Subject: Load port for our 300 mm wafer tools

Hello,

We build wafer-processing tools and need a load port: a unit that bolts to the front of the tool, takes a closed 25-wafer pod (FOUP), opens it into the tool's clean space and counts the wafers. We would buy 300 a year, and aim at a works cost below 6,000 euros each.

It has to fit what is there. The tool wall has M8 threads to SEMI E63, and ports stand 505 mm apart. The pod seat is 900 mm above the floor, with at least 8 mm of adjustment up and down. A hoist sets the pod down with its centre 243 mm in front of the wall; our robot needs it at 173 mm. The unit may reach 550 mm in front of the wall and 110 mm behind it. With the pod open, the robot needs free space down to 920 mm above the floor. Mass: 70 kg at most.

A full pod weighs 9 kg and needs holding down with 100 N. Each latch key in its door takes up to 1.7 N m, and pressing the door shut takes 60 N. People will lean on the front edge with 500 N. Opening and counting should take under 15 s. A wafer that has slid forward must be noticed before anything touches it.

The room is at 10 to 40 °C, and the wafers need Class 1 air at 0.1 micron. The tool supplies 24 V DC at up to 4 A, dry air at 0.49 MPa and vacuum at -80 kPa. If power fails or our stop loop opens, nothing may drop or come open, and nothing may restart by itself. A hand caught between pod and tool must not feel more than 50 N. The controls must be reachable from the front.

Regards

## Design

**What the wall, the hoist and the robot fix**

The pod travels 243 - 173 = 70 mm to dock. SEMI E62 then fixes the port door: 365 x 307 mm, two keys 258 mm apart and two registration pins. A width of 472 mm leaves 33 mm between neighbouring ports.

The worst load on the structure is the person at the front edge. The table reaches 493 mm from the wall, so 500 N gives 247 N m. A full pod adds only 88 N, nearer the wall.

**The door goes back, then down**

A door that rises is the obvious alternative. To clear the top wafer, its lower edge must pass about 1,200 mm above the floor. Its top would then stand near 1,507 mm, well above the top bolts at 1,355.5, and its guides would run beside or above the wafers. Going down keeps the drive below them.

The port door first withdraws 35 mm, which puts its face 28 mm behind the mounting face and leaves room for the pod's door in front of it. With the door shut, the highest point of the wafer mapper stands 1,267 mm above the floor. The robot's limit of 920 therefore asks for at least 347 mm of descent; the lift has 375.

**One plate, stiffened where the window weakens it**

A 12 mm aluminium plate carries table, lift and covers. The two rows of bolts lie 1,287.5 mm apart, so 247 N m puts 192 N on the top row and about 89 N m into the plate beside the window. Only two narrow strips remain there.

A plate thick enough by itself would be about 29 mm and add some 18 kg, which breaks the 70 kg limit. Instead, a bar 10 mm wide and 26.8 mm deep stands on edge down each side. The bars make the strips about twenty times as stiff and weigh under 2 kg together. The nominal stress there from the leaning person is about 15 MPa.

A separate strip is bolted to the tool first. The unit is hoisted onto two jack screws on that strip and levelled from below. Slots in strip, tie plates and port plate together give 10 mm up and down.

**Air for two positions, a motor for the one that counts**

Clamp, dock, latch, door and mapper each have only two working positions. Air cylinders do this without five motors and drivers, which serves the cost aim and the current limit.

The lift is different. Counting needs a steady speed and a known height at each wafer edge, and a cylinder gives neither. A closed-loop stepper drives a 16 x 10 ball screw through a 1:1 belt. At 0.5 N m it lifts with 0.5 x 2π / 0.010 x 0.85 = 267 N, against roughly 150 N of moving weight. The motor stands beside the screw; in line below it, with a coupling, it would reach past the bottom of the cover.

The upper screw bearing floats. Between 20 and 40 °C, 545 mm of aluminium grows about 0.12 mm more than the steel screw.

**Holding the pod, and sparing the hand**

The pod sits on three standard kinematic pins and presses three sensing pins. A swing clamp turns a finger over the ledge in its base and pulls down. Its 20 mm piston with an 8 mm rod gives 0.49 x 264 mm² = 129 N.

The 16 mm dock cylinder pushes with 99 N, too much for a hand. It therefore pushes through a spring set to 25 N. After 2 mm of extra compression, at about 29 N, a plunger interrupts a light beam and the valve reverses. A smaller cylinder would be simpler, but would also hold the docked pod more weakly. Here the plunger closes up solid once docked and the full force returns.

**Two keys, one cylinder**

Cranks on the keys would be cheap, but their leverage falls at both ends of a 90 degree turn. With the same 201 N and 30.6 mm of travel they leave 1.54 N m a key, below the 1.7 required. Racks on pinions of 19.5 mm pitch radius give 201 x 0.0195 / 2 = 1.96 N m all through the turn.

A regulator cuts the cylinder's push to 0.41 MPa, so that it equals the pull. If one key jams, it can receive 3.9 N m. Its 5 mm stem then carries about 160 MPa of nominal shear, and 340 MPa of equivalent (von Mises) stress in its root radius, so the keys are 17-4PH stainless steel with a yield of 725 MPa. The racks are PEEK and run dry on stainless pinions.

**See the wafer before reaching for it**

A vertical light beam in the port frame sees a wafer that has slid out 19 mm. The mapper's tines stand 208 mm apart, so a wafer must be out about 23 mm to meet them. The mapping beam cuts 6 mm into the wafer's edge and sweeps from 1,193 to 938 mm above the floor, past all 25 wafers between 1,184 and 944.

**Dust stays below**

The lift runs inside a closed sheet housing. A fan draws air in through the door arm's slot and out at the bottom, and a baffle stands between the ball screw and the lowered pod door. The large surfaces that face wafers are to be anodised aluminium, and the mapper's tube and fork electropolished stainless steel; the model doesn't specify these finishes yet.

**Making 300 a year**

This volume does not carry casting patterns or press tools for the large pieces. Plates and blocks are milled from 6061-T6, with pockets to save mass and dowels where alignment matters. The outer covers are laser-cut, folded and powder-coated steel; the inner housings and sheet brackets are 5052 aluminium. Pins, posts and spindles are turned. The suction cups justify one small mould, because their lips cannot be cut. Guides, cylinders, ball screw, motor, valves and sensors are bought.

**Order of assembly**

Port plate, bars and frame halves come first, then lift, motor and belt. The door is built up on the bench with cups, latch and mapper, and hung on two dowels. The table follows with its dock, then the housing with the controls, then the covers. At the tool, the strip goes on first, then the unit, tie plates and top bolts.

The unit cannot stand by itself before it is mounted. It travels on a returnable steel cradle, which has the tool wall's M8 threads and a base strip of its own, and is fixed there just as on the tool. The cradle's foot is 700 mm wide and reaches 500 mm in front of the mounting face and 300 mm behind it; the unit's centre of mass lies about 80 mm in front. From the cradle to the tool the unit hangs on the hoist, and stays on it until the top bolts are in. The cradle isn't in the model yet, and must be ready before the first delivery.

**Check against the brief**

- Wall threads: met, M8 slots to SEMI E63, 68 and 1,355.5 mm above the floor.
- Width for 505 mm spacing: met, 472 mm.
- Reach: met, 493 mm of 550 in front; 95 mm of 110 behind with the door open.
- Free space above 920 mm: met. The lowered mapper ends at 892 mm, the frame's opening begins at 911, or 919 with the unit raised by 8.
- Seat adjustment: met, 10 mm each way against 8; the last millimetre up would lift the frame's opening past 920.
- Dock travel: met, 70 mm between two adjustable stops.
- Mass: met by estimate, 60 kg; to be weighed.
- Hold-down: to be tested. The cylinder gives 129 N, but the finger pulls off-centre, and friction in the guides may take about 25 N of it. Below 100 N, the clamp needs a larger bore.
- Key torque: to be tested. Of the 1.96 N m, 13% may be lost to friction; if more is, the latch cylinder must grow.
- Door closing: met, 129 N against 60.
- Leaning load: to be tested at the table's front edge; with the unit's weight and a full pod, the plate beside the window sees about 20 MPa, against a yield of about 275.
- Time: to be tested. The movements add up to about 7 s of the 15 allowed; gripping and valve delays come on top.
- Slid wafer: met, seen at 19 mm, touched at about 23.
- Hand force: missed at the port door, which closes with 129 N. At the dock, to be tested: the spring reaches 33 N, but the valve must reverse within the last 2 mm, or the force rises to 99 N. At 50 mm/s that leaves 0.04 s; a slower valve calls for a slower dock or a longer cushion.
- Supply: met by estimate, 72 W or 3 A of the 4 A.
- Power failure and stop: missed for the lift, which drops if its belt breaks. The rest is to be tested. Without current the cups may lose their vacuum, and the turned keys must then hold the pod's door. Check valves lock dock and door, a 1 N m brake holds the lift's 0.24 N m, and a restart needs a reset from the tool.
- Class 1 air and 10 to 40 °C: to be tested.
- Controls from the front: met, behind one cover. The lift motor is reached through a side hatch, which is tight beside a neighbour.
- Cost: not shown. Parts, machining and assembly must be priced against the 6,000 euros before release. Air drives and the absence of large tooling serve it.

Weak spot still open: the port door has no seal, only a 2 mm gap through which tool air leaks out. The buyer has yet to say whether the tool can make up this leak; if not, the door needs a seal.

Weak spots to cure:

- The port door has no obstacle sensor and closes with 129 N, reversing only if it arrives late. The controller moves door and lift only with a pod docked, but a hand can still reach them from inside the tool. They may move only with the tool's access panels shut, so the stop loop needs panel switches. Which panels get them, and how they join the loop, is to be agreed with the buyer.
- The lift's brake sits on the motor, so it depends on the belt. It must act on the ball screw itself and hold with the belt off. Only 8 mm are free above the screw and 20 mm below its pulley, so the brake's place, its mounting and a way to change the belt past it have to be worked out.
The model below has neither of these changes yet. Both must be made and tested before release.

design.py (build123d, millimetres) builds the pieces and their assembly, and ends with product, the parts list, where each made piece names the folder of its shop programs. Its other words: bodies: what moves as one, the first standing still; joins: how the copies of a body hold; joints: a tree, each at 0 in the pose drawn; stops: copies that meet at the end of a range; loops: pins that close a linkage; couples: gears, screws, belts and cables; springs: their two ends; cables: drawn only; order: each copy with the way it comes from, and how far; show: about six seconds of the product at work; stands: false if it is held, hung or bolted down; mounted: what a wall, door or bench holds; along: threaded on before the wire is fixed; carries: the load of its use; yearly: how many are made in a year; spec: the ratings, loads, sizes and flows of such a product; turn: leaves its place by turning; drives: what moves each axis; tools: tool points with their payload; unit: two parts of one bought reducer or screw; harnesses: wires and cables with their ends, holds and runs, cut to length; tolerances: datums, sizes and fits that matter, by piece. Part 1 of 7:

FILE: design.py
"""300 mm FOUP opener (load port): clamps and docks a pod, unlatches its door, draws it back, lowers it and maps the wafers."""

import math
from collections import namedtuple

from build123d import *


UP, DOWN, FRONT, BACK, LEFT, RIGHT = (0, 0, 1), (0, 0, -1), (0, -1, 0), (0, 1, 0), (-1, 0, 0), (1, 0, 0)


def both(size, about=0):
    return (about - size, about + size)


def grid(us, vs):
    return [(u, v) for u in us for v in vs]


def row(count, pitch, about=0):
    return [about + (k - (count - 1) / 2) * pitch for k in range(count)]


# ---------------------------------------------------------------- Standard parts and catalogue units
PITCH = {2: 0.4, 3: 0.5, 4: 0.7, 5: 0.8, 6: 1, 8: 1.25, 10: 1.5}
CLEAR = {2: 2.4, 3: 3.4, 4: 4.5, 5: 5.5, 6: 6.6, 8: 9}
HEAD = {2: 3.8, 3: 5.5, 4: 7, 5: 8.5, 6: 10, 8: 13}
KEY = {2: 1.5, 3: 2.5, 4: 3, 5: 4, 6: 5, 8: 6}
SMALL_KEY = {3: 2, 4: 2.5, 6: 4}
FLATS = {3: 5.5, 4: 7, 5: 8, 6: 10, 8: 13, 10: 16, 14: 17, 22: 25}
THIN_NUT, BOLT_HEAD = {5: 2.7, 6: 3.2, 8: 4, 10: 5}, {5: 3.5, 6: 4, 8: 5.3}  # ISO 4035 and ISO 4017
CLINCH_HOLE, CLINCH_BODY, COUNTERSINK = {3: 4.2, 4: 5.4}, {3: (6.3, 1.5), 4: (7.9, 2)}, {3: 7, 4: 9.4}
PRESS, BEARING_PRESS, SLIP = 0.02, 0.01, 0.02  # seats are reamed or bored this much under size for pins and bearings, and over size where a dowel slips in
LEAD_IN, RAIL_SEAT, RAIL_PLAY, RAIL_RUN_OUT = 0.5, 1, 0.1, 8
POCKET_R, POCKET_DEPTH = 9, {"plate": 9, "table": 7, "side": 11, "dock": 11, "door": 9}
DOWEL_D, DOWEL_L, DOWEL_PROUD = 4, 16, 6  # ISO 2338
DOWEL_POSITION = 0.04  # the zone for the holes of dowels that stand far apart, so that both go in
WASHER = {4: (4.3, 9, 0.8), 5: (5.3, 10, 1)}  # ISO 7089
Spring = namedtuple("Spring", "wire outer coils free fitted")

Guide = namedtuple("Guide", "rail_w rail_h pitch screw seat block_w block_l height holes")
SMALL_GUIDE = Guide(15, 10, 40, 3, 5.5, 32, 42, 16, grid(both(10), both(12.5)))
LINK_GUIDE = SMALL_GUIDE._replace(block_l=59, holes=grid(both(12.5), both(12.5)))  # the long block, for 58 N m
LIFT_GUIDE = Guide(15, 15, 60, 4, 9.7, 34, 61, 28, grid(both(13), both(13)))
AirCylinder = namedtuple("AirCylinder", "bore stroke length width height rod thread hole_offset port_side")
DOCK_CYLINDER = AirCylinder(16, 75, 115, 32, 20, 6, 5, 12, BACK)
DOOR_CYLINDER = AirCylinder(20, 35, 81, 40, 27, 8, 6, 15, BACK)
LATCH_CYLINDER = AirCylinder(25, 35, 85, 44, 32, 10, 8, 17.5, FRONT)
MAPPER_CYLINDER = AirCylinder(16, 10, 50, 32, 20, 6, 5, 12, BACK)
PISTON_L, CYLINDER_END, CYLINDER_HOLE_AT, ROD_SHOULDER, ROD_THREAD = 12, 8, 18, 6, 12
ROD_NUT_AT = ROD_SHOULDER + 1  # free thread to set the rod's end by
END_SWITCH, TIE_MOUNT, TIE_MOUNT_FLOOR = (20, 4, 4), (15, 10, 8), 3
Bearing = namedtuple("Bearing", "bore outside width inner_land outer_land")
SCREW_BEARING = Bearing(10, 26, 8, 15.1, 15.7)  # 6000
SMALL_BEARING, BEARING_FLANGE, FLANGE_SEAT = Bearing(8, 16, 5, 10.6, 11), (18, 1.1), 18.4  # 688 and F688
BEAM_SENSOR, BEAM_SENSOR_HOLES = (14.5, 10, 3.5), grid(both(4.5), [0])
PIN_SENSOR_T, PIN_SENSOR_HOLES = 7, grid(both(9.5), [-12])
LIFT_SENSOR_FOOT, LIFT_SENSOR_HOLES = 3, grid(both(10), [0])
DSub = namedtuple("DSub", "pins flange shell pitch")
DSUB_9, DSUB_25, DSUB_GRID = DSub(9, 30.8, 17, 25), DSub(25, 53, 39, 47), (2.77, 2.84)  # IEC 60807-3

# ---------------------------------------------------------------- Standard faces and travels
# z counts from the unit's lowest edge, which hangs 55 above the fab's floor; y from the face that bolts to the tool.
FAB_FLOOR = -55
SEAT_Z = FAB_FLOOR + 900  # SEMI E15.1 horizontal datum plane
DOOR_Z, DOOR_FACE_Y = SEAT_Z + 166.5, -7  # SEMI E62
DOCK_STROKE, DOOR_STROKE, LIFT_STROKE = 70, DOOR_CYLINDER.stroke, 375
KEY_TURN = 90  # SEMI E62
GEAR_MODULE, PINION_TEETH, PRESSURE_ANGLE, BACKLASH = 1.5, 26, 20, 0.1
PINION_R, GEAR_PITCH = GEAR_MODULE * PINION_TEETH / 2, GEAR_MODULE * math.pi
LATCH_STROKE, MAP_STROKE = PINION_R * math.radians(KEY_TURN), 5  # set by stop screws
MAP_START, MAP_END = 55, 310
WAFER_Y = DOOR_FACE_Y - 166 - DOCK_STROKE
KINEMATIC_PINS = [(-115, 80), (115, 80), (0, -120)]  # SEMI E57, from the wafer axis
KINEMATIC_NOSE = [(6, 8), (4.2, 10.3), (1.6, 12.5), (0, 13)]  # SEMI E57, radius and height
KEYS = grid(both(129), [0])  # SEMI E62, from the door's middle
CUPS = [(-70, 105), (70, -105)]  # SEMI E62 registration pins
REGISTRATION_D, REGISTRATION_PROUD = 9, 11  # SEMI E62
TOP_BOLTS = grid(both(215), [FAB_FLOOR + 1355.5])  # SEMI E63, M8
BOTTOM_BOLTS = grid(both(215) + both(143), [FAB_FLOOR + 68])  # SEMI E63, M8

# ---------------------------------------------------------------- Port plate
WIDTH, TOP_Z, PLATE_T, PLATE_BOTTOM_Z = 472, FAB_FLOOR + 1384, 12, 60
WINDOW_W, WINDOW_Z, WINDOW_R = 404, (835, 1187), (18, 32)
WINDOW_BEVEL, WIPE_NOTCH_D, HEIGHT_SETTING = 2, 18, 10
FRAME_W, FRAME_H, FRAME_T, FRAME_R, BEAM_GAP = 440, 416, 6, 10, 5
FRAME_SCREWS = grid([40, 150], both(194)) + grid([212], row(3, 120))  # from the door's middle
DOOR_W, DOOR_H, DOOR_T, DOOR_R, DOOR_GAP = 365, 307, 15, 18, 2
BEAM_SENSOR_Z = FRAME_H / 2 + 7  # from the door's middle
BEAM_LEAD_X, EARTH_AT = 22, (50, 74)
FRAME_PLAY, BEAM_REBATE, BEAM_LEAD_SLOT = 0.2, (2 * BEAM_LEAD_X + 34, 2 * BEAM_SENSOR_Z + 20, 7), (22, CLEAR[8])
BONDS = {"table": (-60, -120), "dock": (50, 2), "housing": (112, 535), "arm": (8, 140)}  # leads that drain the pod's charge past the greased guides
BLIND_THREAD = 8  # small threads stop short of the tool's clean side
# A bar on edge down each side carries the table's moment past the window; as one beam with the plate, it lets a full pod sink 0.05 and takes 20 MPa from 500 N on the nose.
STIFFENER_X, STIFFENER_T, STIFFENER_Z, STIFFENER_TAPER = both(226), 10, (70, 1270), (350, 15)
STIFFENER_SCREW_Z = row(11, 115, 660)
PLATE_POCKETS = [((-168, -98), (115, 250)), ((-128, -96), (280, 635)), ((98, 168), (115, 425)), ((98, 150), (490, 730)), (both(62), (112, 142)),
                 ((-172, -149), (280, 590)), ((-195, -135), (1232, 1282)), ((135, 195), (1232, 1282)), (both(125), (1282, 1318))]
SLOT_W, SLOT_Z, SLOT_R = 112, (210, 720), 12
STRIP_Z, STRIP_SETTING = (0, 57), (-5, 7)  # with the jacks, its slots set the seat from 890 to 910
STRIP_POCKETS = [(both(39, x), (10, 47)) for x in both(74)]
# The strip is bolted to the tool first. The unit is hoisted onto its two jacks, tied to it, and bolted at the top; the jacks are turned from below.
JACK_X, JACK_Z, LEDGE_Z, JACK_BLOCK = both(143), 48, 77, (44, 18, 30)
JACK_HOLES, JACK_OFFSET, JACK_L = grid(both(15), [0]), 20, 35
HOIST_POINTS, HOIST_THREAD = grid(both(165), [1305]), 8  # for two swivel eye bolts, 300 N each, while the upper cover is off
# With the top bolts out, the three tie plates hold the unit's 48 N m at 81 MPa.
TIE_X, TIE_Z, TIE_T, TIE_HOLES, TIE_SLOTS = row(3, 188), STRIP_Z[1], 6, grid(both(13), [15]), grid(both(13), [-16])
TIE_PLATE, TIE_SETTING = (44, 60), 10

# ---------------------------------------------------------------- Covers
SKIN, SHEET, BEND_R = 1.2, 1.5, 2.5
COVER_Y, COVER_EDGE_Y = -40, -PLATE_T - 0.2
OPENING_W, OPENING_TOP_Z, OPENING_R = 410, 1189, 35
UPPER_SCREW_Z = (752, 1252)
UPPER_SCREWS = grid(STIFFENER_X, UPPER_SCREW_Z)
LOWER_POSTS = grid(both(207), [260, 733])
POST_L = -COVER_Y - SKIN - PLATE_T
POST_D, POST_STUD, POST_RELIEF = 6, 9, 2
PANEL_Z, PANEL_R, PANEL_T = (1219, 1315), (40, 5), 1
LAMP_Z, LAMP_D, LENS_DOME = 1258, 17, 3
LAMP_HOLE, LENS_FLANGE_D, LENS_FLANGE_T = LAMP_D + 0.4, 21, 1.5
LAMPS = grid(row(8, 30), [LAMP_Z])
LAMP_COLOURS = ("green", "green", "yellow", "green", "yellow", "yellow", "green", "red")
BOARD_T, BOARD_LIFT, BOARD_HOLE = 1.6, 10, 3.2
LAMP_BOARD, LAMP_BOARD_HOLES = (256, 36), grid(both(122), both(12)) + [(0, 12)]
SENSOR_BOARD, SENSOR_BOARD_HOLES, SENSOR_BOARD_LIFT = (66, 34), grid(both(28), both(12)), 6
LOWER_W, LOWER_Y, LOWER_R, LOWER_Z = 366, -262, 20, (23, 742.5)
PANE, PANE_AT, PANE_R = (175, 50), (51, 462), 4
PANE_T, PANE_PLAY, PANE_FLANGE = 4, 0.5, 7

# ---------------------------------------------------------------- Table (heights from its underside)
TABLE_Z, TABLE_W, TABLE_H = FAB_FLOOR + 798, 370, 85
TABLE_Y, FACET_X, CORNER_Y, CORNER_R = -493, 87, -463, 10
BASE_T, TOP_T, SIDE_T, SIDE_LIP = 10, 10, 15, 2
TOP_RIM, NOSE_END_Y, SIDE_END_Y = 3, -441, -453
NOSE_SCREWS = grid([-446], both(29, TABLE_H / 2))
LABEL, LABEL_Z = (100, 40, 0.3), 50
SWITCH_AT, SWITCH_PLATE, SWITCH_PLATE_T, SWITCH_PLATE_R = (118, -440), (92, 38), 3, 5
SWITCH_BUTTONS, SWITCH_SCREWS = grid(both(21), [0]), grid(both(41), [0])
SWITCH_PLAY, SWITCH_WAY = 0.3, (73, 31)  # the buttons lift out with their plate
BUTTON_D, BUTTON_HOLE, BUTTON_TRAVEL = 22, 22.3, 1.5
SIDE_SCREWS = grid(both(176), row(4, 120, -230))
SIDE_BOLTS = grid(both((TABLE_W - SIDE_T) / 2), [22, 48])
BASE_BOLTS, BASE_DOWELS = grid(both(70), [BASE_T / 2]), grid(both(100), [BASE_T / 2])
SIDE_POCKETS, LAMP_WAY, LAMP_WAY_W = grid([(-430, -245), (-235, -50)], [(30, 70)]), (-26, 64), 14
SIDE_REBATE = ((TABLE_W / 2 - SIDE_T, TABLE_W / 2 - SIDE_LIP), (SIDE_END_Y, -PLATE_T), (0, BASE_T))  # for the base
NOSE_REBATE = ((TABLE_W / 2 - SHEET, TABLE_W / 2), (SIDE_END_Y, NOSE_END_Y + 0.3), (0, TABLE_H - TOP_RIM))
RIB_X, RIB_W, RIB_H, RIB_END_Y = both(130), 19, 34, -360
RIB_SCREW_Y, RIB_DOWEL_Y, RIB_BOLT_Z, RIB_MOUNT_Y = (-60, -200, -320), (-90, -290), 24, -34
RIB_GROOVE = (both((SMALL_GUIDE.rail_w + RAIL_PLAY) / 2), (RIB_END_Y, -PLATE_T), (RIB_H, RIB_H + RAIL_SEAT))
GUSSET_X, GUSSET, GUSSET_TOE, GUSSET_T = both(162), 140, 20, 10
GUSSET_SCREW_Y, GUSSET_BOLT_Z = (-50, -130), (-30, -120)
TOP_POSTS = grid(both(158), [-215, -400])
TOP_POST_L = TABLE_H - BASE_T - TOP_T
DOCK_RAIL_L, DOCK_RAIL_Y = 270, -220
STOP_X, STOP_Z, STOP_BLOCK, STOP_HOLES = 38, 12, (36, 12, 20), grid(both(12), [0])
STOP_REACH, STOP_SCREW_L, SPANNER_WAY, STOP_LEAD_WAY, STOP_LEAD_D = 19, 25, (30, 13), (0, -24), 16
BASE_POCKETS = [((-15, 112), (-170, -35)), ((-145, -78), (-455, -368)), ((25, 145), (-455, -368)), ((66, 112), (-290, -200)), ((-114, -88), (-290, -185))]
TOP_POCKETS = [(both(160), (-90, -22)), ((-145, 62), (-455, -357)), *[(both(16, x), (-347, -100)) for x in both(135)]]
TOP_OPENING = [(60, -347, 8), (112, -328, 8), (112, -100, 8)]  # the dock plate covers it over its whole stroke
TABLE_WAY, TABLE_WAY_RECESS = (-60, -230), 46  # for wires and tubes; the recess leaves a web for the grommet

# ---------------------------------------------------------------- Dock (from the wafer axis on the seat plane)
DOCK_W, DOCK_T, DOCK_Y = 250, 15, (-178, 150)
DOCK_FACET_X, DOCK_CORNER_Y, DOCK_BEVEL, DOCK_LAND = 72, -160, 12, 1
KINEMATIC_SEAT, KINEMATIC_SPIGOT = 8, 6
SENSING_PINS = [(-91, 32), (91, 32), (-19, -96)]  # the third stands behind the front pin
SENSING_TURN, SENSING_COLLAR_D, SENSING_NECK, SENSING_TAIL, SENSING_GUIDE = (0, 0, 90), 11, 6, 3.9, 4.2
SENSING_D, SENSING_H = 8, 8.5
SENSING_TRAVEL, SENSING_COLLAR = 8, 2
PRESENCE_AT, PRESENCE_D, PRESENCE_MOUTH = (0, -26), 6, 7.5
PRESENCE_L, PRESENCE_PITCH = 45, 0.75  # it stands in the carriage, so the dock plate lifts off without a lead
CLAMP_AT, CLAMP_BUSH_D = (0, 58), 10
LOCKOUT_HOLES = grid(both(33), [-122]) + grid(both(70), [-89])
# The finger swings 1 clear over a ledge 4 high, then draws it down with 129 N: 23 N m about the front pin, against 10 from the pod's retainer.
FINGER_W, FINGER_H, FINGER_Y, FINGER_LIFT = 12, 7, (-25, 8), 3
FINGER_RELIEF, FINGER_NOSE = (both(FINGER_W / 2), (FINGER_Y[0], -12), (0, 2)), (6, 2.5)
CLAMP_TURN, CLAMP_PULL = 90, 2.5
BUSH_BORE, BUSH_PRESS, SPINDLE_D = 8, 0.08, 7.85  # pressed in, the bush closes to 7.9
DOCK_POCKETS = [(both(105), (92, 140)), ((-110, -15), (-50, 20)), ((15, 110), (-50, 20))]
SPACERS, SPACER_L = grid(both(95), [-62]) + grid(both(60), [58]), 19
SPACER_D, SPACER_SEAT_D, SPACER_SEAT, KEY_ACCESS_D, FINGER_SEAT = 14, 14.2, 2, 10, 2
DOCK_DOWELS, DOCK_DOWEL_D, DOCK_DOWEL_L = [(-100, -78), (100, 62)], 6, 32  # ISO 2338; they lead the dock plate on and place it
CARRIAGE_W, CARRIAGE_Y, CARRIAGE_T = 292, (-109, 80), 8
CARRIAGE_TOP = -DOCK_T - SPACER_L
CARRIAGE_UNDER = CARRIAGE_TOP - CARRIAGE_T
DOCK_BLOCKS = grid(RIB_X, [-85, 55])
LUG_Y, LUG_T, LUG_MARGIN, LUG_HOLES = -57, 10, 8, grid(both(30), [0])
LUG_DROP = SEAT_Z + CARRIAGE_UNDER - TABLE_Z - BASE_T - DOCK_CYLINDER.height / 2
COLLAR_L, COLLAR_D, COLLAR_FLATS, COLLAR_NECK, COLLAR_GAP = 16, 11, 14, 8, LUG_T + 0.06
ROD_FLOAT = 0.5  # of the rods in their lugs
SENSING_TRIP = 5.5  # of the 6.5 that a seated pod presses a pin
SENSING_TAIL_Z = CARRIAGE_UNDER - PIN_SENSOR_T / 2 + SENSING_TRIP
SENSING_SPRING = Spring(0.5, 8, 8, 20, SPACER_L - SENSING_COLLAR)  # free, it leaves the pin's tail 3 deep in its guide
# Pinch protection: the cylinder pushes through a spring set to 25 N; a hand in the way lets the plunger run on into a sensor, which reverses the valve.
# The Stop switch reads the carriage itself, 0.3 before it is home: PINCH without DOCKED is an obstacle, PINCH after DOCKED proves the sensor at each cycle.
CUSHION, CUSHION_SPRING, PINCH_SENSOR_LIFT = 4, Spring(1.4, 15, 6, 37, 26), 10
SPRING_WASHER = (5.3, 15, 1.2)  # ISO 7093
DOCK_BOARD_AT = (78, -24)
ACTUATOR_W, ACTUATOR_L, ACTUATOR_PORT, ACTUATOR_PILOT = 34, 40, 14, 12
ACTUATOR_HOLES = [(14 * math.sin(math.radians(a)), 14 * math.cos(math.radians(a))) for a in (0, 120, 240)]
SwingClamp = namedtuple("SwingClamp", "bore rod reach flats piston cam cam_stroke collar")
SWING_CLAMP = SwingClamp(20, 8, 20, 5, (-22, -10), 10, 8, (14, 3))
# The piston runs down the rod's cam, which turns the rod, then lands on its collar and pulls. A switch lies over its magnet at each end: clamped below, released above.
CLAMP_COLLAR_Z = SWING_CLAMP.piston[0] - SWING_CLAMP.cam_stroke
ACTUATOR_SWITCH_Z = [sum(SWING_CLAMP.piston) / 2 - travel for travel in (SWING_CLAMP.cam_stroke + CLAMP_PULL, 0)]
SPINDLE_FOOT = CARRIAGE_UNDER + SWING_CLAMP.reach - FINGER_SEAT
SPINDLE_SLOT = (both(SWING_CLAMP.flats / 2 + SLIP), both(SPINDLE_D / 2), (SPINDLE_FOOT, SPINDLE_FOOT + FINGER_SEAT))
SPINDLE_FLATS = [(both(0.6, x), both(4), (FINGER_LIFT - 0.5, FINGER_LIFT + FINGER_SEAT)) for x in both(3.55)]

# ---------------------------------------------------------------- Lift
LIFT_RAIL_X, LIFT_RAIL_L, LIFT_RAIL_Z = both(80), 540, 450
SADDLE_T, SADDLE_X, SADDLE_Z = 12, (-112, 100), (-90, 60)
LIFT_RAIL_Y = RAIL_SEAT - PLATE_T
SADDLE_Y, SHAFT_Z = LIFT_RAIL_Y - LIFT_GUIDE.height - SADDLE_T, 655
SADDLE_WINDOWS = [((-14, 54), (25, 49)), (both(50), (-72, -34))]  # the door's lines pass the upper one
LIFT_BLOCKS = grid(LIFT_RAIL_X, [-57, 27])
HOUSING_W, HOUSING_L, HOUSING_H = 116, 76, 48
HOUSING_SCREWS, HOUSING_DOWELS = grid(both(50), both(18)), [(-14, -15), (14, 15)]
# Two bushings in line carry each shaft: with the door stalled (27 N m a shaft) each takes 690 N of its static 1370; the retainer bends the shafts 0.15 at the keys.
SHAFTS, SHAFT_D, SHAFT_L, SHAFT_SEAT = grid(both(35), [0]), 20, 160, 4
BUSHING_D, BUSHING_L, SHAFT_WAY, PUSH_ROD_D, PUSH_WAY = 32, 42, 22, 10, 14
BUSHING_PROUD, BUSHING_RECESS_D = 10, BUSHING_D + 0.4  # the rear ones reach into the saddle, which shuts them in
PUSH_AT = (-34, (HOUSING_H + DOOR_CYLINDER.height) / 2)
SCREW_Y, SCREW_D, SCREW_LEAD, SCREW_WAY, SPACER_BORE = -85, 16, 10, 22, SCREW_BEARING.bore + 0.1
NUT_D, NUT_WAY, NUT_L, NUT_FLANGE, NUT_HOLES = 28, 28.2, 47, 10, grid(both(13.4), both(13.4))
BUMPER_H, BUMPERS = 8, grid(both(40), [SADDLE_Y + SADDLE_T / 2 - SCREW_Y])
LIFT_OVERRUN = 2  # before the bumpers at each end; within it the controller sets the door's height
SUPPORT_Z, SUPPORT_T, SUPPORT_BOLT_X = SHAFT_Z + SADDLE_Z[1] + LIFT_OVERRUN + BUMPER_H, 16, both(35)
PEDESTAL_Z, PEDESTAL_H = SHAFT_Z + SADDLE_Z[0] - LIFT_STROKE - LIFT_OVERRUN - BUMPER_H, 30
PEDESTAL_W, PEDESTAL_NOSE, SUPPORT_W, SCREW_SHOULDER = 120, 30, 100, 14
SUPPORT_NOSE = [(20, -22, 6), (SUPPORT_W / 2, 20, 6)]
PEDESTAL_BOLTS = grid(both(40), [-7.5, -22.5])
PEDESTAL_DOWELS, SUPPORT_DOWELS = grid(both(25), [-PEDESTAL_H / 2]), grid(both(20), [SUPPORT_T / 2])
CAP_W, CAP_T, CAP_HOLES = 42, 4, grid(both(15), both(15))
BEARING_NIP = 0.3  # the fixed pair stands proud of its seat, so the cap clamps rings that are each up to 0.12 under width
MOTOR_X, MOTOR_W, MOTOR_L, MOTOR_PILOT, MOTOR_PILOT_HOLE = -140, 57, 115, 38.1, 38.3  # NEMA 23
MOTOR_HOLES = grid(both(23.57), both(23.57))  # NEMA 23
MOTOR_STACK, MOTOR_BRAKE = (12, 48), (58, 92)
MOTOR_Z, MOTOR_PLATE_T, MOTOR_PLATE_HOLES = PEDESTAL_Z - PEDESTAL_H, 5, grid([-30, -52], both(24))
MOTOR_PLATE_W, MOTOR_PLATE_END = 60, -22
BELT_SLACKEN, BELT_TAKE_UP = 10, 2.5  # the belt passes a pulley's flange once the motor is 7.2 nearer
BELT_PITCH, PULLEY_TEETH, PULLEY_D, PULLEY_BORE, PULLEY_SET_Z = 5, 24, 37.06, 8, 16  # HTD 5M
PULLEY_Z = MOTOR_Z - 25
# The guard closes an opening in the housing's floor and drops out through it, which lays belt, motor screws and tensioning screws open from below.
GUARD_X, GUARD_W, GUARD_DROP, GUARD_GAP, GUARD_POSTS = (MOTOR_X - 30, 28), 68, 40, 3, grid([-90, -70], [0])
FLAG_X, FLAG_L, FLAG_Z, FLAG_HOLES = SADDLE_X[0] - SHEET / 2, 30, (-20, 0), grid([SADDLE_T / 2], [-15, -5])
LIFT_SENSORS = grid([FLAG_X], [SHAFT_Z + FLAG_Z[1] - 3, SHAFT_Z + FLAG_Z[0] - LIFT_STROKE + 3])
# A fixed baffle runs the slot's whole length between the door's two shafts, and screens the parked pod door from the ball screw.
BAFFLE_W, BAFFLE_WEB, BAFFLE_ANGLE, BAFFLE_Y = 42, 22, 30, -30 - SCREW_Y  # from the screw's axis
BAFFLE_TAB, BAFFLE_RELIEF, BAFFLE_SCREWS = (16, 17), 12, [(0, BAFFLE_Y + 10)]

# ---------------------------------------------------------------- Door (from the middle of its back)
DOOR_BACK_Y = DOOR_FACE_Y + DOOR_T
FOOT_W, FOOT_T, FOOT_Z, FOOT_R, ARM_COVER_TOP = 104, 12, (-30, 55), 10, 210
ARM_W, ARM_D, ARM_FLOOR, ARM_WALL, ARM_TOP = 40, 36, 12, 6, 290  # from the shafts' height
ARM_FOOT_SCREWS, ARM_DOOR_SCREWS = grid(both(7.5), [-13, 12]), grid(both(7.5), [225, 275])
ARM_COVER_SCREWS, ARM_DOWELS = grid(both(17), [-10, 90, 190]), grid([0], [213, 283])
FOOT_DOWELS = [(-15.5, 49), (15, -19)]  # they place the keys within 0.1
CABLE_WAY, CABLE_WAY_D, CABLE_WAY_FLARE = (0, 37), 22, 8  # the lines come in at a slant, round the baffle
CUP_D, CUP_RECESS, CUP_BASE, CUP_STEM, CUP_BORE, CUP_FLANGE_D, CUP_FLANGE_T = 54, 6, 1.5, 17, 12.7, 18, 3
CUP_PLATE_D, CUP_PLATE_T, CUP_PLATE_HOLE = 42, 1.5, 13.2  # the cup is vulcanised onto this disc, which bears the vacuum
CUP_FLOOR, CUP_LIP = CUP_PLATE_T + CUP_BASE, CUP_RECESS + 2  # the lips reach a pod's door at 165, and fold flush into their seats
CUP_SHOULDER_D, CUP_SQUEEZED = 13, CUP_FLOOR - 0.3  # the pin seats on the door, and its flange squeezes the cup by a fifth
CUP_VENT_Z = CUP_SQUEEZED + CUP_FLANGE_T / 2
CUP_SEAT_D, CUP_STEM_D, CUP_STEM_PITCH, CUP_DUCT, CUP_VENT = CUP_D + 3, 10, 1, 2.5, 1.4
KEY_WAY, KEY_STEM, KEY_HEAD, CROSS_PIN = 14, (5, 7), (13, 4), 3
KEY_ROOT_R = 1  # at both ends of the stem; the rear one lies behind the door's face
KEY_HEAD_Z = both(KEY_HEAD[1] / 2, -DOOR_T - KEY_STEM[1] - KEY_HEAD[1] / 2)
KEY_FLATS = [(both(2, x), both(KEY_HEAD[0] / 2), (KEY_HEAD_Z[0], KEY_HEAD_Z[1] + KEY_ROOT_R)) for x in both(4.52)]
KEY_BLOCK, KEY_BLOCK_HOLES, KEY_BLOCK_DOWELS, KEY_LEAD_IN = (48, 24, 22), grid(both(17), [0]), [(-12, -7.5), (12, 7.5)], 0.8
KEY_SHOULDER, KEY_SHOULDER_L, PINION_T, PINION_HUB = 10, 1, 8, (16, 8)
KEY_PIN_Y = KEY_BLOCK[2] + KEY_SHOULDER_L + PINION_T + PINION_HUB[1] / 2
# Two PEEK racks run dry on the keys' pinions, and a regulator of its own cuts the cylinder's push down to its pull: each key gets 2.0 N m, both ways
# and all through its turn. A latch that sticks stalls the drive, at 3.9 N m if it takes the other key's share too, and the step times out.
THROW, LATCH_SPARE = LATCH_STROKE / 2, (LATCH_CYLINDER.stroke - LATCH_STROKE) / 2
RACK_TEETH, RACK_L, RACK_T, RACK_BACK, RACK_HOLE_Z = 7, 33, 10, 12.5, 7.5  # heights from the pitch line
RACK_SCREWS, RACK_DOWEL = grid(both(11), [RACK_HOLE_Z]), [(0, RACK_HOLE_Z)]
LINK_T, LINK_Z, LINK_RAIL_L, LATCH_Z, LATCH_LUG_HOLES = 6, 20, 110, 68, grid([0], both(15))
LINK_L, LINK_W, LINK_PAD, LINK_NOTCH = 2 * KEYS[1][0] + RACK_L, 14, (34, 36), (10, 21)
LATCH_LUG_L, LATCH_LUG_CROWN, LATCH_NECK = 40, (10, 16), 11
LATCH_STOP, LATCH_STOP_HOLES, LATCH_STOP_Y, LATCH_STOP_REACH, STOP_BOLT_L = (10, 32, 26), grid([0], both(10)), 18, 12, 12
DOOR_POSTS, DOOR_POST_L = grid(both(140), both(130)), 48
DOOR_POCKETS = [((25, 125), (62, 140)), ((5, 62), (-45, 0)), ((105, 160), (-100, -55)), *[(both(19, x), (48, 118)) for x in both(152)]]
DOOR_BOARD_AT = (-60, -24)
DOOR_COVER_BEVEL, DOOR_COVER_RELIEF = 22, 5
GASKET_W, GASKET_T, GASKET_SQUEEZED = 4, 2, 1.4  # closed-cell silicone sponge under the cover's edge
MAPPER_LEAD_WAY = (9, -110)

# ---------------------------------------------------------------- Mapper
PIVOT_Y, PIVOT_Z, STOW_ANGLE, CRANK = 10, -55, 8, 16
CRANK_DROP = CRANK * math.tan(math.radians(STOW_ANGLE))
MAP_ANGLE = math.degrees(math.atan((MAP_STROKE - CRANK_DROP) / CRANK))
HOOP_X, HOOP_H, HOOP_R, HOOP_D, HOOP_WALL, HOOP_START = 192, 231, 25, 10, 1, 14
HUB_W, HUB_T, HUB_H, HUB_PIN_Z, HUB_SOCKET = 14, 16, 36, 25, HOOP_D + 0.1
PILLOW_X, PILLOW_T, PILLOW_L, PILLOW_H, PILLOW_HOLES = 165, 10, 40, 22, grid([5], both(15))
# The tines stand so wide that a wafer must slide out 23 to meet them; the protrusion beam sees it at 19.
FORK_X, FORK_REACH, FORK_T, FORK_SCREWS = both(104), 51, 2, grid(both(60), [0])
FORK_BAR_Y, TINE_W, TINE_TIE_Y = (-10, 6), 12, -17
FORK_BOSS_D, FORK_BOSS_L, FORK_BOSS_HOLE = 6, HOOP_D + 1, 6.1
LEAD_HOLE, LEAD_IN_X, LEAD_OUT_Z = 6.5, 132, 118  # each sensor's lead runs inside the hoop, where it sheds nothing on the wafers
MAP_BEAM_Y = -43
CRANK_X, MAPPER_SPINDLE_D, CLEVIS_PIN, CLEVIS_PIN_Z = -70, 10, 4, 21
CLEVIS_W, CLEVIS_T, LEVER_T, SLOT_PLAY = 16, 9, 8, 0.06
CLEVIS_GAP = (both(LEVER_T / 2 + 0.2), both(CLEVIS_T / 2), (CLEVIS_PIN_Z - 7, CLEVIS_PIN_Z + CLEVIS_T / 2))
RISER_T = PIVOT_Y + CRANK - MAPPER_CYLINDER.height / 2
# A lever on the spindle meets a screw that sets how deep the beam enters the pod; a spring on it stows the hoop with twice its weight's moment.
TAIL_X, TAIL_W, TAIL_T, TAIL_L, TAIL_NOSE = -125, 14, 8, 34, 10
TAIL_LIFT, TAIL_DROP = (TAIL_L * side(math.radians(STOW_ANGLE + MAP_ANGLE)) for side in (math.sin, math.cos))
RETURN_SPRING, RETURN_SPRING_AT, RETURN_SEAT_D, RETURN_SEAT_Y = Spring(0.8, 10, 8, 34, 20.5), (0, -18), 10.5, 2.5
YOKE_W, YOKE_H, YOKE_Z, YOKE_SCREWS = 46, 36, (-40, -10), grid(both(15.5), [-25])
YOKE_GAP, YOKE_STOP_AT = (both(TAIL_W / 2 + 1), (0, 28), YOKE_Z), (0, -round(TAIL_DROP))
# Both swings are metered to 0.5 s, or 2 mJ, and the lever lands on urethane: a pad on the screw's tip, and a bumper on the door before the piston is home.
STOP_PAD, STOW_BUMPER_H, STOW_BUMPER_AT, MAP_SPARE = (4, 3), PIVOT_Y - TAIL_NOSE // 2, (0, -TAIL_L), 2

# ---------------------------------------------------------------- Ways for wires and tubes
# The door's lines reach the lift in a standing energy chain, clear of fan and belt, cross the door's stroke in a level U, and pass the saddle on the tongue.
BRACKET_T, TIE_SLOT, TIE_SLOT_PITCH = 3, (8, 3), 9
Chain = namedtuple("Chain", "inner_w inner_h width height pitch radius links")
CHAIN = Chain(20, 15, 28, 20, 20, 48, 19)
CHAIN_X, CHAIN_Y, CHAIN_Z = 138, both(CHAIN.radius, -82), (460, 648)  # the fixed end's pivot, then the lift's
CHAIN_END_L, CHAIN_END_SCREWS, CHAIN_TIE = 38, grid([19], both(5)), 33  # from the pivot
CHAIN_TURN_Z = (sum(CHAIN_Z) + CHAIN.links * CHAIN.pitch - math.pi * CHAIN.radius) / 2
ANCHOR_X, ANCHOR_Z, ANCHOR_SCREWS = 158, (434, 480), grid([140], [443, 471])
LOOP_PLATE_Z, LOOP_PLATE_SCREWS = (-33, 48), grid([SADDLE_T / 2], [-20, 27])
RISING_TIE, LEVEL_TIE, TIE_MARGIN = (-17, -12), (-43, CABLE_WAY[1]), 11
TONGUE_X, TONGUE_Z, TONGUE_W, TONGUE_L, TONGUE_FOOT, TONGUE_TIES = 50, CABLE_WAY[1], 16, 96, 29, (36, 88)
TONGUE_SCREWS = grid(both(4, 30), [TONGUE_Z])

# ---------------------------------------------------------------- Controls
INNER_T, CASE_W, CASE_Y, CASE_Z, CASE_FLANGE = 2, 352, -165, (102, 741), 23
CASE_SCREWS = grid(both(189), row(3, 275, 420))
HATCH_WAY, HATCH = ((-138, -42), (112, 590)), ((-155, -25), (103, 599))  # in the left wall, for motor, grease nipples and door throttles
HATCH_SCREWS = grid(both(57, -90), row(3, 225, 351))
CASE_WAYS, FAN_WAY = [(-140, 295), (135, 402)], (156, 135)  # for the motor's, the door's and the fan's lines
Grommet = namedtuple("Grommet", "bore hole rim")
WIDE_GROMMET, SMALL_GROMMET, GROMMET_LIP = Grommet(28, 35, 41), Grommet(14, 19, 22), 2
LEAD_GROMMET, LEAD_GROMMET_LIP = Grommet(4.5, LEAD_HOLE, 8.5), 0.7
COVER_GROMMET = Grommet(3, 7, 10)
UPRIGHT_BRIDGES = {  # pairs of slots for cable ties
    "drive": grid([-52], [460, 318]), "panel": grid([-25], [440, 345, 250]), "gauges": [(16, 485)],
    "earth": grid([FAN_WAY[0]], [192, 112]), "air": grid([FAN_WAY[0]], [440, 510]), "door": [(CASE_WAYS[1][0], 470)],
}
LEVEL_BRIDGES, FLOOR_BRIDGE = {"power": [(70, 235)], "valves": [(55, 700)]}, (162, -80)
FLOOR_FLANGE, FLOOR_SCREWS = 16, grid(both(60), [94])
# The fan (150 m3/h free, 60 Pa shut) draws 85 m3/h through 54 cm2 of free grille: less the housing's leaks, 0.37 m/s inward through the arm's slot.
# The controller counts its tacho pulses, and opens no pod while it runs slow.
GRILLE_SLOT, GRILLE_PITCH, GRILLE_ROWS, GRILLE_D = 5, 7, 15, 114
FAN_AT, FAN_W, FAN_H, FAN_HUB, FAN_HOLES = (95, -90), 120, 25, 42, grid(both(52.5), both(52.5))
CONTROLLER_AT, CONTROLLER, CONTROLLER_HOLES = (-60, 605), (200, 140), grid(row(3, 94), both(64))
Unit = namedtuple("Unit", "at foot holes")
DRIVER = Unit((-130, 385), 3, grid([0], both(55)))
VALVES = Unit((110, 635), 15, grid(both(40), [0]))
VACUUM_VALVE = Unit((50, 350), 3, grid([0], both(15)))
REGULATOR = Unit((110, 320), 3, grid(both(26), [30]))
UNITS = (DRIVER, VALVES, VACUUM_VALVE, REGULATOR)
LATCH_REGULATOR = Unit((-12, 134), 3, grid(both(24), [0]))  # on the door's back
DRIVER_TERMINALS = {"phases": (4, 5, -33), "power": (2, 5, -14), "feedback": (6, 3, 15), "signals": (6, 3, 35)}  # poles, pitch and middle
STATIONS, VALVE_H, VALVE_L, CHECK_BLOCK_L, TUBE_DEPTH = row(5, 11), 41, 84, 12, 11
GAUGES, GAUGE_Y, GAUGE_HOLES = grid(both(25, PANE_AT[0]), [PANE_AT[1]]), -228, [(-10, -10), (10, 10)]
GAUGE_STEP_Z = PANE_AT[1] - 45
GAUGE_BRACKET_Z, GAUGE_TUBE_WAY = (GAUGE_STEP_Z - 28, PANE_AT[1] + 20), (both(37, PANE_AT[0]), (GAUGE_Y + 11, CASE_Y - 11))
GAUGE_PORT_HOLE, INLET_HOLE, BULKHEAD_HOLE = 13, 18, 14.5
GAUGE_BRACKET_W, SOCKET_SHELF, SOCKET_FLANGE, ROCKER_HOLE = 100, 65, 42, (12.9, 19.2)
GAUGE_BRACKET_SCREWS = grid(both(40, PANE_AT[0]), [GAUGE_STEP_Z - 18])
SOCKET_Z, SOCKET_PANEL_X, SOCKET_PANEL_SCREWS = 158, (-70, 147), grid([-55, 55, 135], [191])
SERIAL_SOCKETS, PARALLEL_SOCKET = grid(row(3, 25, 47), [-208]), (49, -182)
ROCKER_AT, INLET_AT, INLET_HOLES = (97, -208), (127, -198), grid(both(10), both(10))
INLET_PINS = {"plus": (-3, -4), "minus": (-3, 4), "earth": (4, 0)}
BULKHEADS = grid([-50, -20], [-200])


# +24VS feeds sensors, lamps and the vacuum valve, +24VU the user socket; +24VM (motor) and +24VV (air valves, brake) each lie behind
# their own contacts of the two stop relays. Sensors and outputs switch to GND.
def sensor_pins(*signals):
    return [net for signal in signals for net in ("+24VS", signal, "GND")]


def coil_pins(*coils):
    return ["+24VV", *coils]


LAMP_NETS, HOST_INPUTS, HOST_OUTPUTS = ([f"{name}{k}" for k in range(1, 9)] for name in ("LAMP", "IN", "OUT"))
DOCK_SIGNALS = ["PLACED3", "CLAMPED", "PINCH", "PRESENT", "PLACED1", "UNCLAMPED", "PLACED2"]
DOOR_SIGNALS = ["WAFER", "LATCHED", "MAPPING", "UNLATCHED", "STOWED"]
# Without current, pilot checks lock the air in the dock's and the door's cylinder: both stop, a docked pod stays pressed to the port, and a shut door stays shut
# with 129 N against the retainer's 60. A button on each check block lets the air out. Clamp and latch stay as they are, and the mapper springs back.
# Dock, door and mapper are metered in as well as out. The door's 129 N lie under the 150 N of ISO 14120, and it reverses if SHUT comes late.
LOCKED_STATIONS = (0, 2)
VALVE_STATIONS = [("DOCK", "UNDOCK"), ("CLAMP", "UNCLAMP"), ("WITHDRAW", "CLOSE"), ("UNLATCH", "LATCH"), ("MAP",)]
VALVE_COILS = [name for station in VALVE_STATIONS for name in station]
DOOR_PLUGS = ["EMITTER", "LATCHED", "MAPPING", "UNLATCHED", "STOWED", "WAFER"]
SENSOR_SUPPLY = ["+24VS", "GND"]
SOCKETS = {
    "J1": ["VIN", "GND", None],
    "J2": ["+24VM", "GND"],
    "J3": ["+24VS", *LAMP_NETS, "GND"],
    "J4": [*SENSOR_SUPPLY, *DOCK_SIGNALS],
    "J5": [*sensor_pins("UNDOCKED", "DOCKED", "PROTRUSION"), "LOAD", "GND", "UNLOAD", "GND", None],
    "J6": [net for station in VALVE_STATIONS for net in coil_pins(*station)],
    "J7": [*SENSOR_SUPPLY, *DOOR_SIGNALS, *sensor_pins("SHUT", "OPEN")],
    "J8": [*sensor_pins("AIR", "GRIPPED"), "+24VS", "VACUUM"],
    "J9": ["+5V", "STEP", "DIR", "ENABLE", "ALARM", "GND"],
    "J10": [*sensor_pins("TOP", "BOTTOM"), *coil_pins("BRAKE")],
    "J11": [*[net for k in (1, 2, 3) for net in (f"TXD{k}", f"RXD{k}", "GND")], "+24VS", "GND", "TACHO"],
    "J12": [*HOST_INPUTS, *HOST_OUTPUTS, "+24VU", "GND", "COMMON", "STOP"],
}


# ================================================================ Helpers
ABOVE, BELOW = (Align.CENTER, Align.CENTER, Align.MIN), (Align.CENTER, Align.CENTER, Align.MAX)
CUT = Mode.SUBTRACT


def lying(origin, along, up):
    return Plane(origin, x_dir=along, z_dir=up).location


def spots(out, level, points):
    """Places on a face that looks along out; points give the two other coordinates, in the order x, y, z."""
    axis = [abs(c) for c in out].index(1)
    return [lying((*p[:axis], level, *p[axis:]), BACK if axis == 0 else RIGHT, out) for p in points]


def on(frames, places):
    """The places, repeated in one frame or in each of several."""
    return [frame * place for frame in (frames if isinstance(frames, list) else [frames]) for place in places]


def sunk(places, depth):
    return [place * Pos(0, 0, -depth) for place in places]


def seated(places, d):
    """Where cap screws bear in their counterbores."""
    return sunk(places, d + 0.5)


def flush(places, d):
    """Where the heads of countersunk screws lie."""
    return sunk(places, COUNTERSINK[d] / 2 - 1.12 * d)


def wall(y):
    """An upright sketch plane in x and z; it extrudes toward the front."""
    return Plane.XZ.offset(-y)


def mirrored(half):
    """A list of corners from its right half."""
    return [(-p[0], *p[1:]) for p in reversed(half)] + half


def rounded(corners):
    """A face through corners (u, v) or (u, v, radius)."""
    with BuildSketch() as sketch:
        Polygon(*[c[:2] for c in corners], align=None)
        for u, v, radius in (c for c in corners if len(c) == 3):
            fillet(sketch.vertices().sort_by_distance((u, v, 0))[0], radius)
    return sketch.sketch


def folded(corners, t):
    """The section of a bent sheet: corners (u, v, inside radius) of one face, with the metal on their left."""
    points = [Vector(*c[:2]) for c in corners]
    ways = [(b - a).normalized() for a, b in zip(points, points[1:])]
    near, far = [], []
    for corner, point, a, b in zip(corners, points, ways[:1] + ways, ways + ways[-1:]):
        other = point + Vector(-a.Y - b.Y, a.X + b.X) * (t / (1 + a.dot(b)))
        turns_left = a.cross(b).Z > 0
        near.append((point.X, point.Y, *(r + t * turns_left for r in corner[2:])))
        far.append((other.X, other.Y, *(r + t * (not turns_left) for r in corner[2:])))
    return rounded(near + far[::-1])


def block(xs, ys, zs, mode=Mode.ADD):
    with Locations((sum(xs) / 2, sum(ys) / 2, sum(zs) / 2)):
        Box(abs(xs[1] - xs[0]), abs(ys[1] - ys[0]), abs(zs[1] - zs[0]), mode=mode)


def disc(d, z0, z1, mode=Mode.ADD):
    with Locations((0, 0, (z0 + z1) / 2)):
        Cylinder(d / 2, abs(z1 - z0), mode=mode)


def hexagon(flats, z0, z1, mode=Mode.ADD):
    with BuildSketch(Plane.XY.offset(z0)) as sketch:
        RegularPolygon(flats / 2, 6, major_radius=False)
    extrude(sketch.sketch, z1 - z0, mode=mode)


def pocketed(plane, fields, depth):
    with BuildSketch(plane) as sketch:
        for us, vs in fields:
            with Locations((sum(us) / 2, sum(vs) / 2)):
                RectangleRounded(us[1] - us[0], vs[1] - vs[0], POCKET_R)
    extrude(sketch.sketch, depth, mode=CUT)


def drilled(places, d, depth):
    with Locations(*places):
        Cylinder(d / 2, depth, align=BELOW, mode=CUT)


def tapped(places, d, depth):
    """Blind threads; the core hole runs two pitches deeper."""
    drilled(places, d, depth)
    drilled(places, round(d - PITCH[d], 1), depth + 2 * PITCH[d])


def reamed(places, d, depth):
    """Blind seats; the drill runs 0.5 deeper than the reamer."""
    drilled(places, d, depth)
    drilled(places, round(d - 0.2, 1), depth + 0.5)


def bored(places, d, depth):
    """Seats of bearings, bushes and shafts, with a lead-in."""
    drilled(places, d, depth)
    coned(places, d + 2 * LEAD_IN, d)


def dowel_holes(places):
    reamed(places, DOWEL_D + SLIP, DOWEL_PROUD + 1)


def counterbored(places, d, depth):
    drilled(places, CLEAR[d], depth)
    drilled(places, HEAD[d] + 1, d + 0.5)


def coned(places, d, hole):
    with Locations(*places):
        Cone(hole / 2, d / 2, (d - hole) / 2, align=BELOW, mode=CUT)


def countersunk(places, d, depth):
    drilled(places, CLEAR[d], depth)
    coned(places, COUNTERSINK[d], CLEAR[d])


def tie_slots(places, depth):
    """Two slots at each place leave a bridge for a cable tie."""
    with BuildSketch(*places) as sketch:
        with GridLocations(0, TIE_SLOT_PITCH, 1, 2):
            SlotOverall(*TIE_SLOT)
    extrude(sketch.sketch, -depth, mode=CUT)


def relief_d(d):
    return round(d - 1.4 * PITCH[d], 1)


def end(out, level):
    return spots(out, level, [(0, 0)])


def rail_holes(guide, length):
    return grid(row(math.ceil(length / guide.pitch), guide.pitch), [0])


def cylinder_holes(size):
    aside = size.port_side[1] * size.hole_offset
    return [(-CYLINDER_HOLE_AT, -aside), (CYLINDER_HOLE_AT - size.length, aside)]


def cylinder_ports(size):
    """The head end's port, then the rod end's."""
    return spots(size.port_side, size.port_side[1] * size.width / 2, grid([CYLINDER_END - size.length, -CYLINDER_END], [size.height / 2]))


def cylinder_switches(size, travel, spare=0):
    """Over the piston's magnet, at both ends of its travel."""
    home = CYLINDER_END + PISTON_L / 2 - size.length + spare
    return spots(UP, size.height, [(home, 4), (home + travel, -4)])


def rod_nut(size):
    return spots(RIGHT, ROD_NUT_AT, [(0, size.height / 2)])


def mounts(out, level, along, points):
    """Places of cable tie mounts; the bundle runs along their x."""
    return [lying(place.position, along, out) for place in spots(out, level, points)]

def table_outline(inset):
    slant = math.atan2(CORNER_Y - TABLE_Y, TABLE_W / 2 - FACET_X)
    facet = (FACET_X - inset * math.tan(slant / 2), TABLE_Y + inset)
    corner = (TABLE_W / 2 - inset, CORNER_Y + inset * math.tan(math.pi / 4 - slant / 2), CORNER_R - inset)
    return rounded(mirrored([facet, corner, (TABLE_W / 2 - inset, -PLATE_T)]))


# ================================================================ Where the modules and their units stand
TABLE, DOCK = Pos(0, 0, TABLE_Z), Pos(0, WAFER_Y, SEAT_Z)
LIFT, DOOR = Pos(0, SADDLE_Y, SHAFT_Z), Pos(0, DOOR_BACK_Y, DOOR_Z)
ARM = Pos(0, DOOR_BACK_Y, SHAFT_Z)
PEDESTAL, SUPPORT, MOTOR = Pos(0, SCREW_Y, PEDESTAL_Z), Pos(0, SCREW_Y, SUPPORT_Z), Pos(MOTOR_X, SCREW_Y, MOTOR_Z)
MAPPER = DOOR * Pos(0, PIVOT_Y, PIVOT_Z) * Rot(-STOW_ANGLE, 0, 0)

# On the port plate
FRAME_HALVES = [Pos(0, 0, DOOR_Z) * Rot(0, turn, 0) for turn in (0, 180)]
BEAM_SEATS = on(FRAME_HALVES, spots(BACK, -FRAME_T, [(0, BEAM_SENSOR_Z)]))
JACK_SEATS, LEDGE_SEATS = (spots(FRONT, -PLATE_T, grid(JACK_X, [z])) for z in (JACK_Z, LEDGE_Z))
JACK_THREAD = spots(BACK, JACK_BLOCK[1] / 2, [(0, JACK_OFFSET)])
*TIE_SEATS, LAMP_BOARD_SEAT = spots(FRONT, -PLATE_T, grid(TIE_X, [TIE_Z]) + [(0, LAMP_Z)])
LIFT_RAILS = [lying((x, LIFT_RAIL_Y, LIFT_RAIL_Z), UP, FRONT) for x in LIFT_RAIL_X]
LIFT_SENSOR_SEATS = spots(FRONT, -PLATE_T, LIFT_SENSORS)
TABLE_BOLTS = on(TABLE, spots(BACK, 0, SIDE_BOLTS + BASE_BOLTS + grid(RIB_X, [BASE_T + RIB_BOLT_Z]) + grid(GUSSET_X, GUSSET_BOLT_Z)))
SCREW_BOLTS = on(PEDESTAL, spots(BACK, -SCREW_Y, PEDESTAL_BOLTS)) + on(SUPPORT, spots(BACK, -SCREW_Y, grid(SUPPORT_BOLT_X, [SUPPORT_T / 2])))
STIFFENER_SCREWS = spots(BACK, 0, grid(STIFFENER_X, STIFFENER_SCREW_Z))
PULLEYS = spots(UP, PULLEY_Z, grid([0, MOTOR_X], [SCREW_Y]))
PLATE_DOWELS = spots(FRONT, -PLATE_T, [(x, level + z) for level, dowels in ((TABLE_Z, BASE_DOWELS), (PEDESTAL_Z, PEDESTAL_DOWELS), (SUPPORT_Z, SUPPORT_DOWELS)) for x, z in dowels])
PLATE_MOUNTS = mounts(FRONT, -PLATE_T, UP, grid([-213], row(4, 100, 1015)) + grid([-140], row(3, 120, 470))) + mounts(FRONT, -PLATE_T, RIGHT, [(-170, 1203)])
CHAIN_ENDS = [lying((CHAIN_X, y, z), DOWN, inward) for y, z, inward in zip(CHAIN_Y, CHAIN_Z, (BACK, FRONT))]
CHAIN_SCREWS = spots(UP, -CHAIN.inner_h / 2, CHAIN_END_SCREWS)
EARTH_SEAT = lying((EARTH_AT[0], -PLATE_T, EARTH_AT[1]), RIGHT, FRONT)

# In the table
DOCK_RAILS = [lying((x, DOCK_RAIL_Y, BASE_T + RIB_H), BACK, UP) for x in RIB_X]
DOCK_SPARE = (DOCK_CYLINDER.stroke - DOCK_STROKE - CUSHION) / 2
CUSHION_Y = WAFER_Y + LUG_Y - LUG_T / 2 - CUSHION_SPRING.fitted
DOCK_CYLINDER_SEAT = lying((0, CUSHION_Y - SPRING_WASHER[2] - THIN_NUT[5] - ROD_SHOULDER - DOCK_SPARE, BASE_T), BACK, UP)
CUSHION_SEAT = lying((0, CUSHION_Y, BASE_T + DOCK_CYLINDER.height / 2), RIGHT, BACK)
RIB_DOWELS = spots(UP, BASE_T, grid(RIB_X, RIB_DOWEL_Y))
BASE_MOUNTS = mounts(UP, BASE_T, BACK, grid([-95], [-165, -80]) + grid([-30], [-170, -115]) + grid([-65], [-290, -355, -425])) + mounts(UP, BASE_T, RIGHT, grid([-20, 60], [-472]))
TABLE_MOUNTS = BASE_MOUNTS + mounts(UP, BASE_T + RIB_H, RIGHT, [(RIB_X[0], RIB_MOUNT_Y)])
SWITCH_SEAT = Pos(*SWITCH_AT, TABLE_H)
TABLE_BOND = mounts(UP, BASE_T, FRONT, [BONDS["table"]])
TUBE_POSTS, TUBE_POST_L = mounts(DOWN, 0, RIGHT, grid([20], both(7, TABLE_WAY[1] - 4))), 20  # they carry the tubes from the valves to the table's grommet
STOP_SEATS = [Pos(STOP_X, WAFER_Y + LUG_Y - LUG_T / 2 - STOP_REACH, BASE_T), Pos(STOP_X, WAFER_Y + LUG_Y + DOCK_STROKE + LUG_T / 2 + STOP_REACH, BASE_T) * Rot(0, 0, 180)]

# On the dock carriage, from its top face
DOCK_BLOCK_SEATS = [lying((x, y, -CARRIAGE_T - SMALL_GUIDE.height), BACK, UP) for x, y in DOCK_BLOCKS]
DOCK_BLOCK_SCREWS = on(DOCK_BLOCK_SEATS, spots(UP, SMALL_GUIDE.height + CARRIAGE_T, SMALL_GUIDE.holes))
PIN_SENSOR_SEATS = [Pos(x, y, -CARRIAGE_T) * Rot(0, 0, turn) * Rot(0, 180, 0) for (x, y), turn in zip(SENSING_PINS, SENSING_TURN)]
ACTUATOR_PORTS = spots(LEFT, -ACTUATOR_W / 2, [(0, -ACTUATOR_PORT)]) + spots(RIGHT, ACTUATOR_W / 2, [(0, -ACTUATOR_PORT)])
CARRIAGE_MOUNTS = mounts(DOWN, -CARRIAGE_T, BACK, [(74, 68)]) + mounts(DOWN, -CARRIAGE_T, RIGHT, [(15, 12), (-50, -12), (30, -29), (35, -90)])
DOCK_BOARD_SEAT = lying((*DOCK_BOARD_AT, -CARRIAGE_T), RIGHT, DOWN)
DOCK_BOND = mounts(DOWN, -CARRIAGE_T, BACK, [BONDS["dock"]])
PINCH_SEAT = lying((0, LUG_T / 2, -LUG_DROP), RIGHT, BACK)  # on the lug

# On the lift
LIFT_BLOCK_SEATS = [lying((x, LIFT_RAIL_Y - SADDLE_Y, z), UP if z > 0 else DOWN, FRONT) for x, z in LIFT_BLOCKS]  # grease nipples outward
LIFT_BLOCK_SCREWS = on(LIFT_BLOCK_SEATS, spots(UP, LIFT_GUIDE.height + SADDLE_T, LIFT_GUIDE.holes))
NUT_SEAT = Pos(0, SCREW_Y - SADDLE_Y, -HOUSING_H / 2)
DOOR_CYLINDER_SEAT = lying((PUSH_AT[0], -1, HOUSING_H / 2), BACK, UP)
PUSH_ROD_L = DOOR_BACK_Y - FOOT_T - SADDLE_Y - DOOR_CYLINDER_SEAT.position.Y - ROD_NUT_AT - THIN_NUT[6]
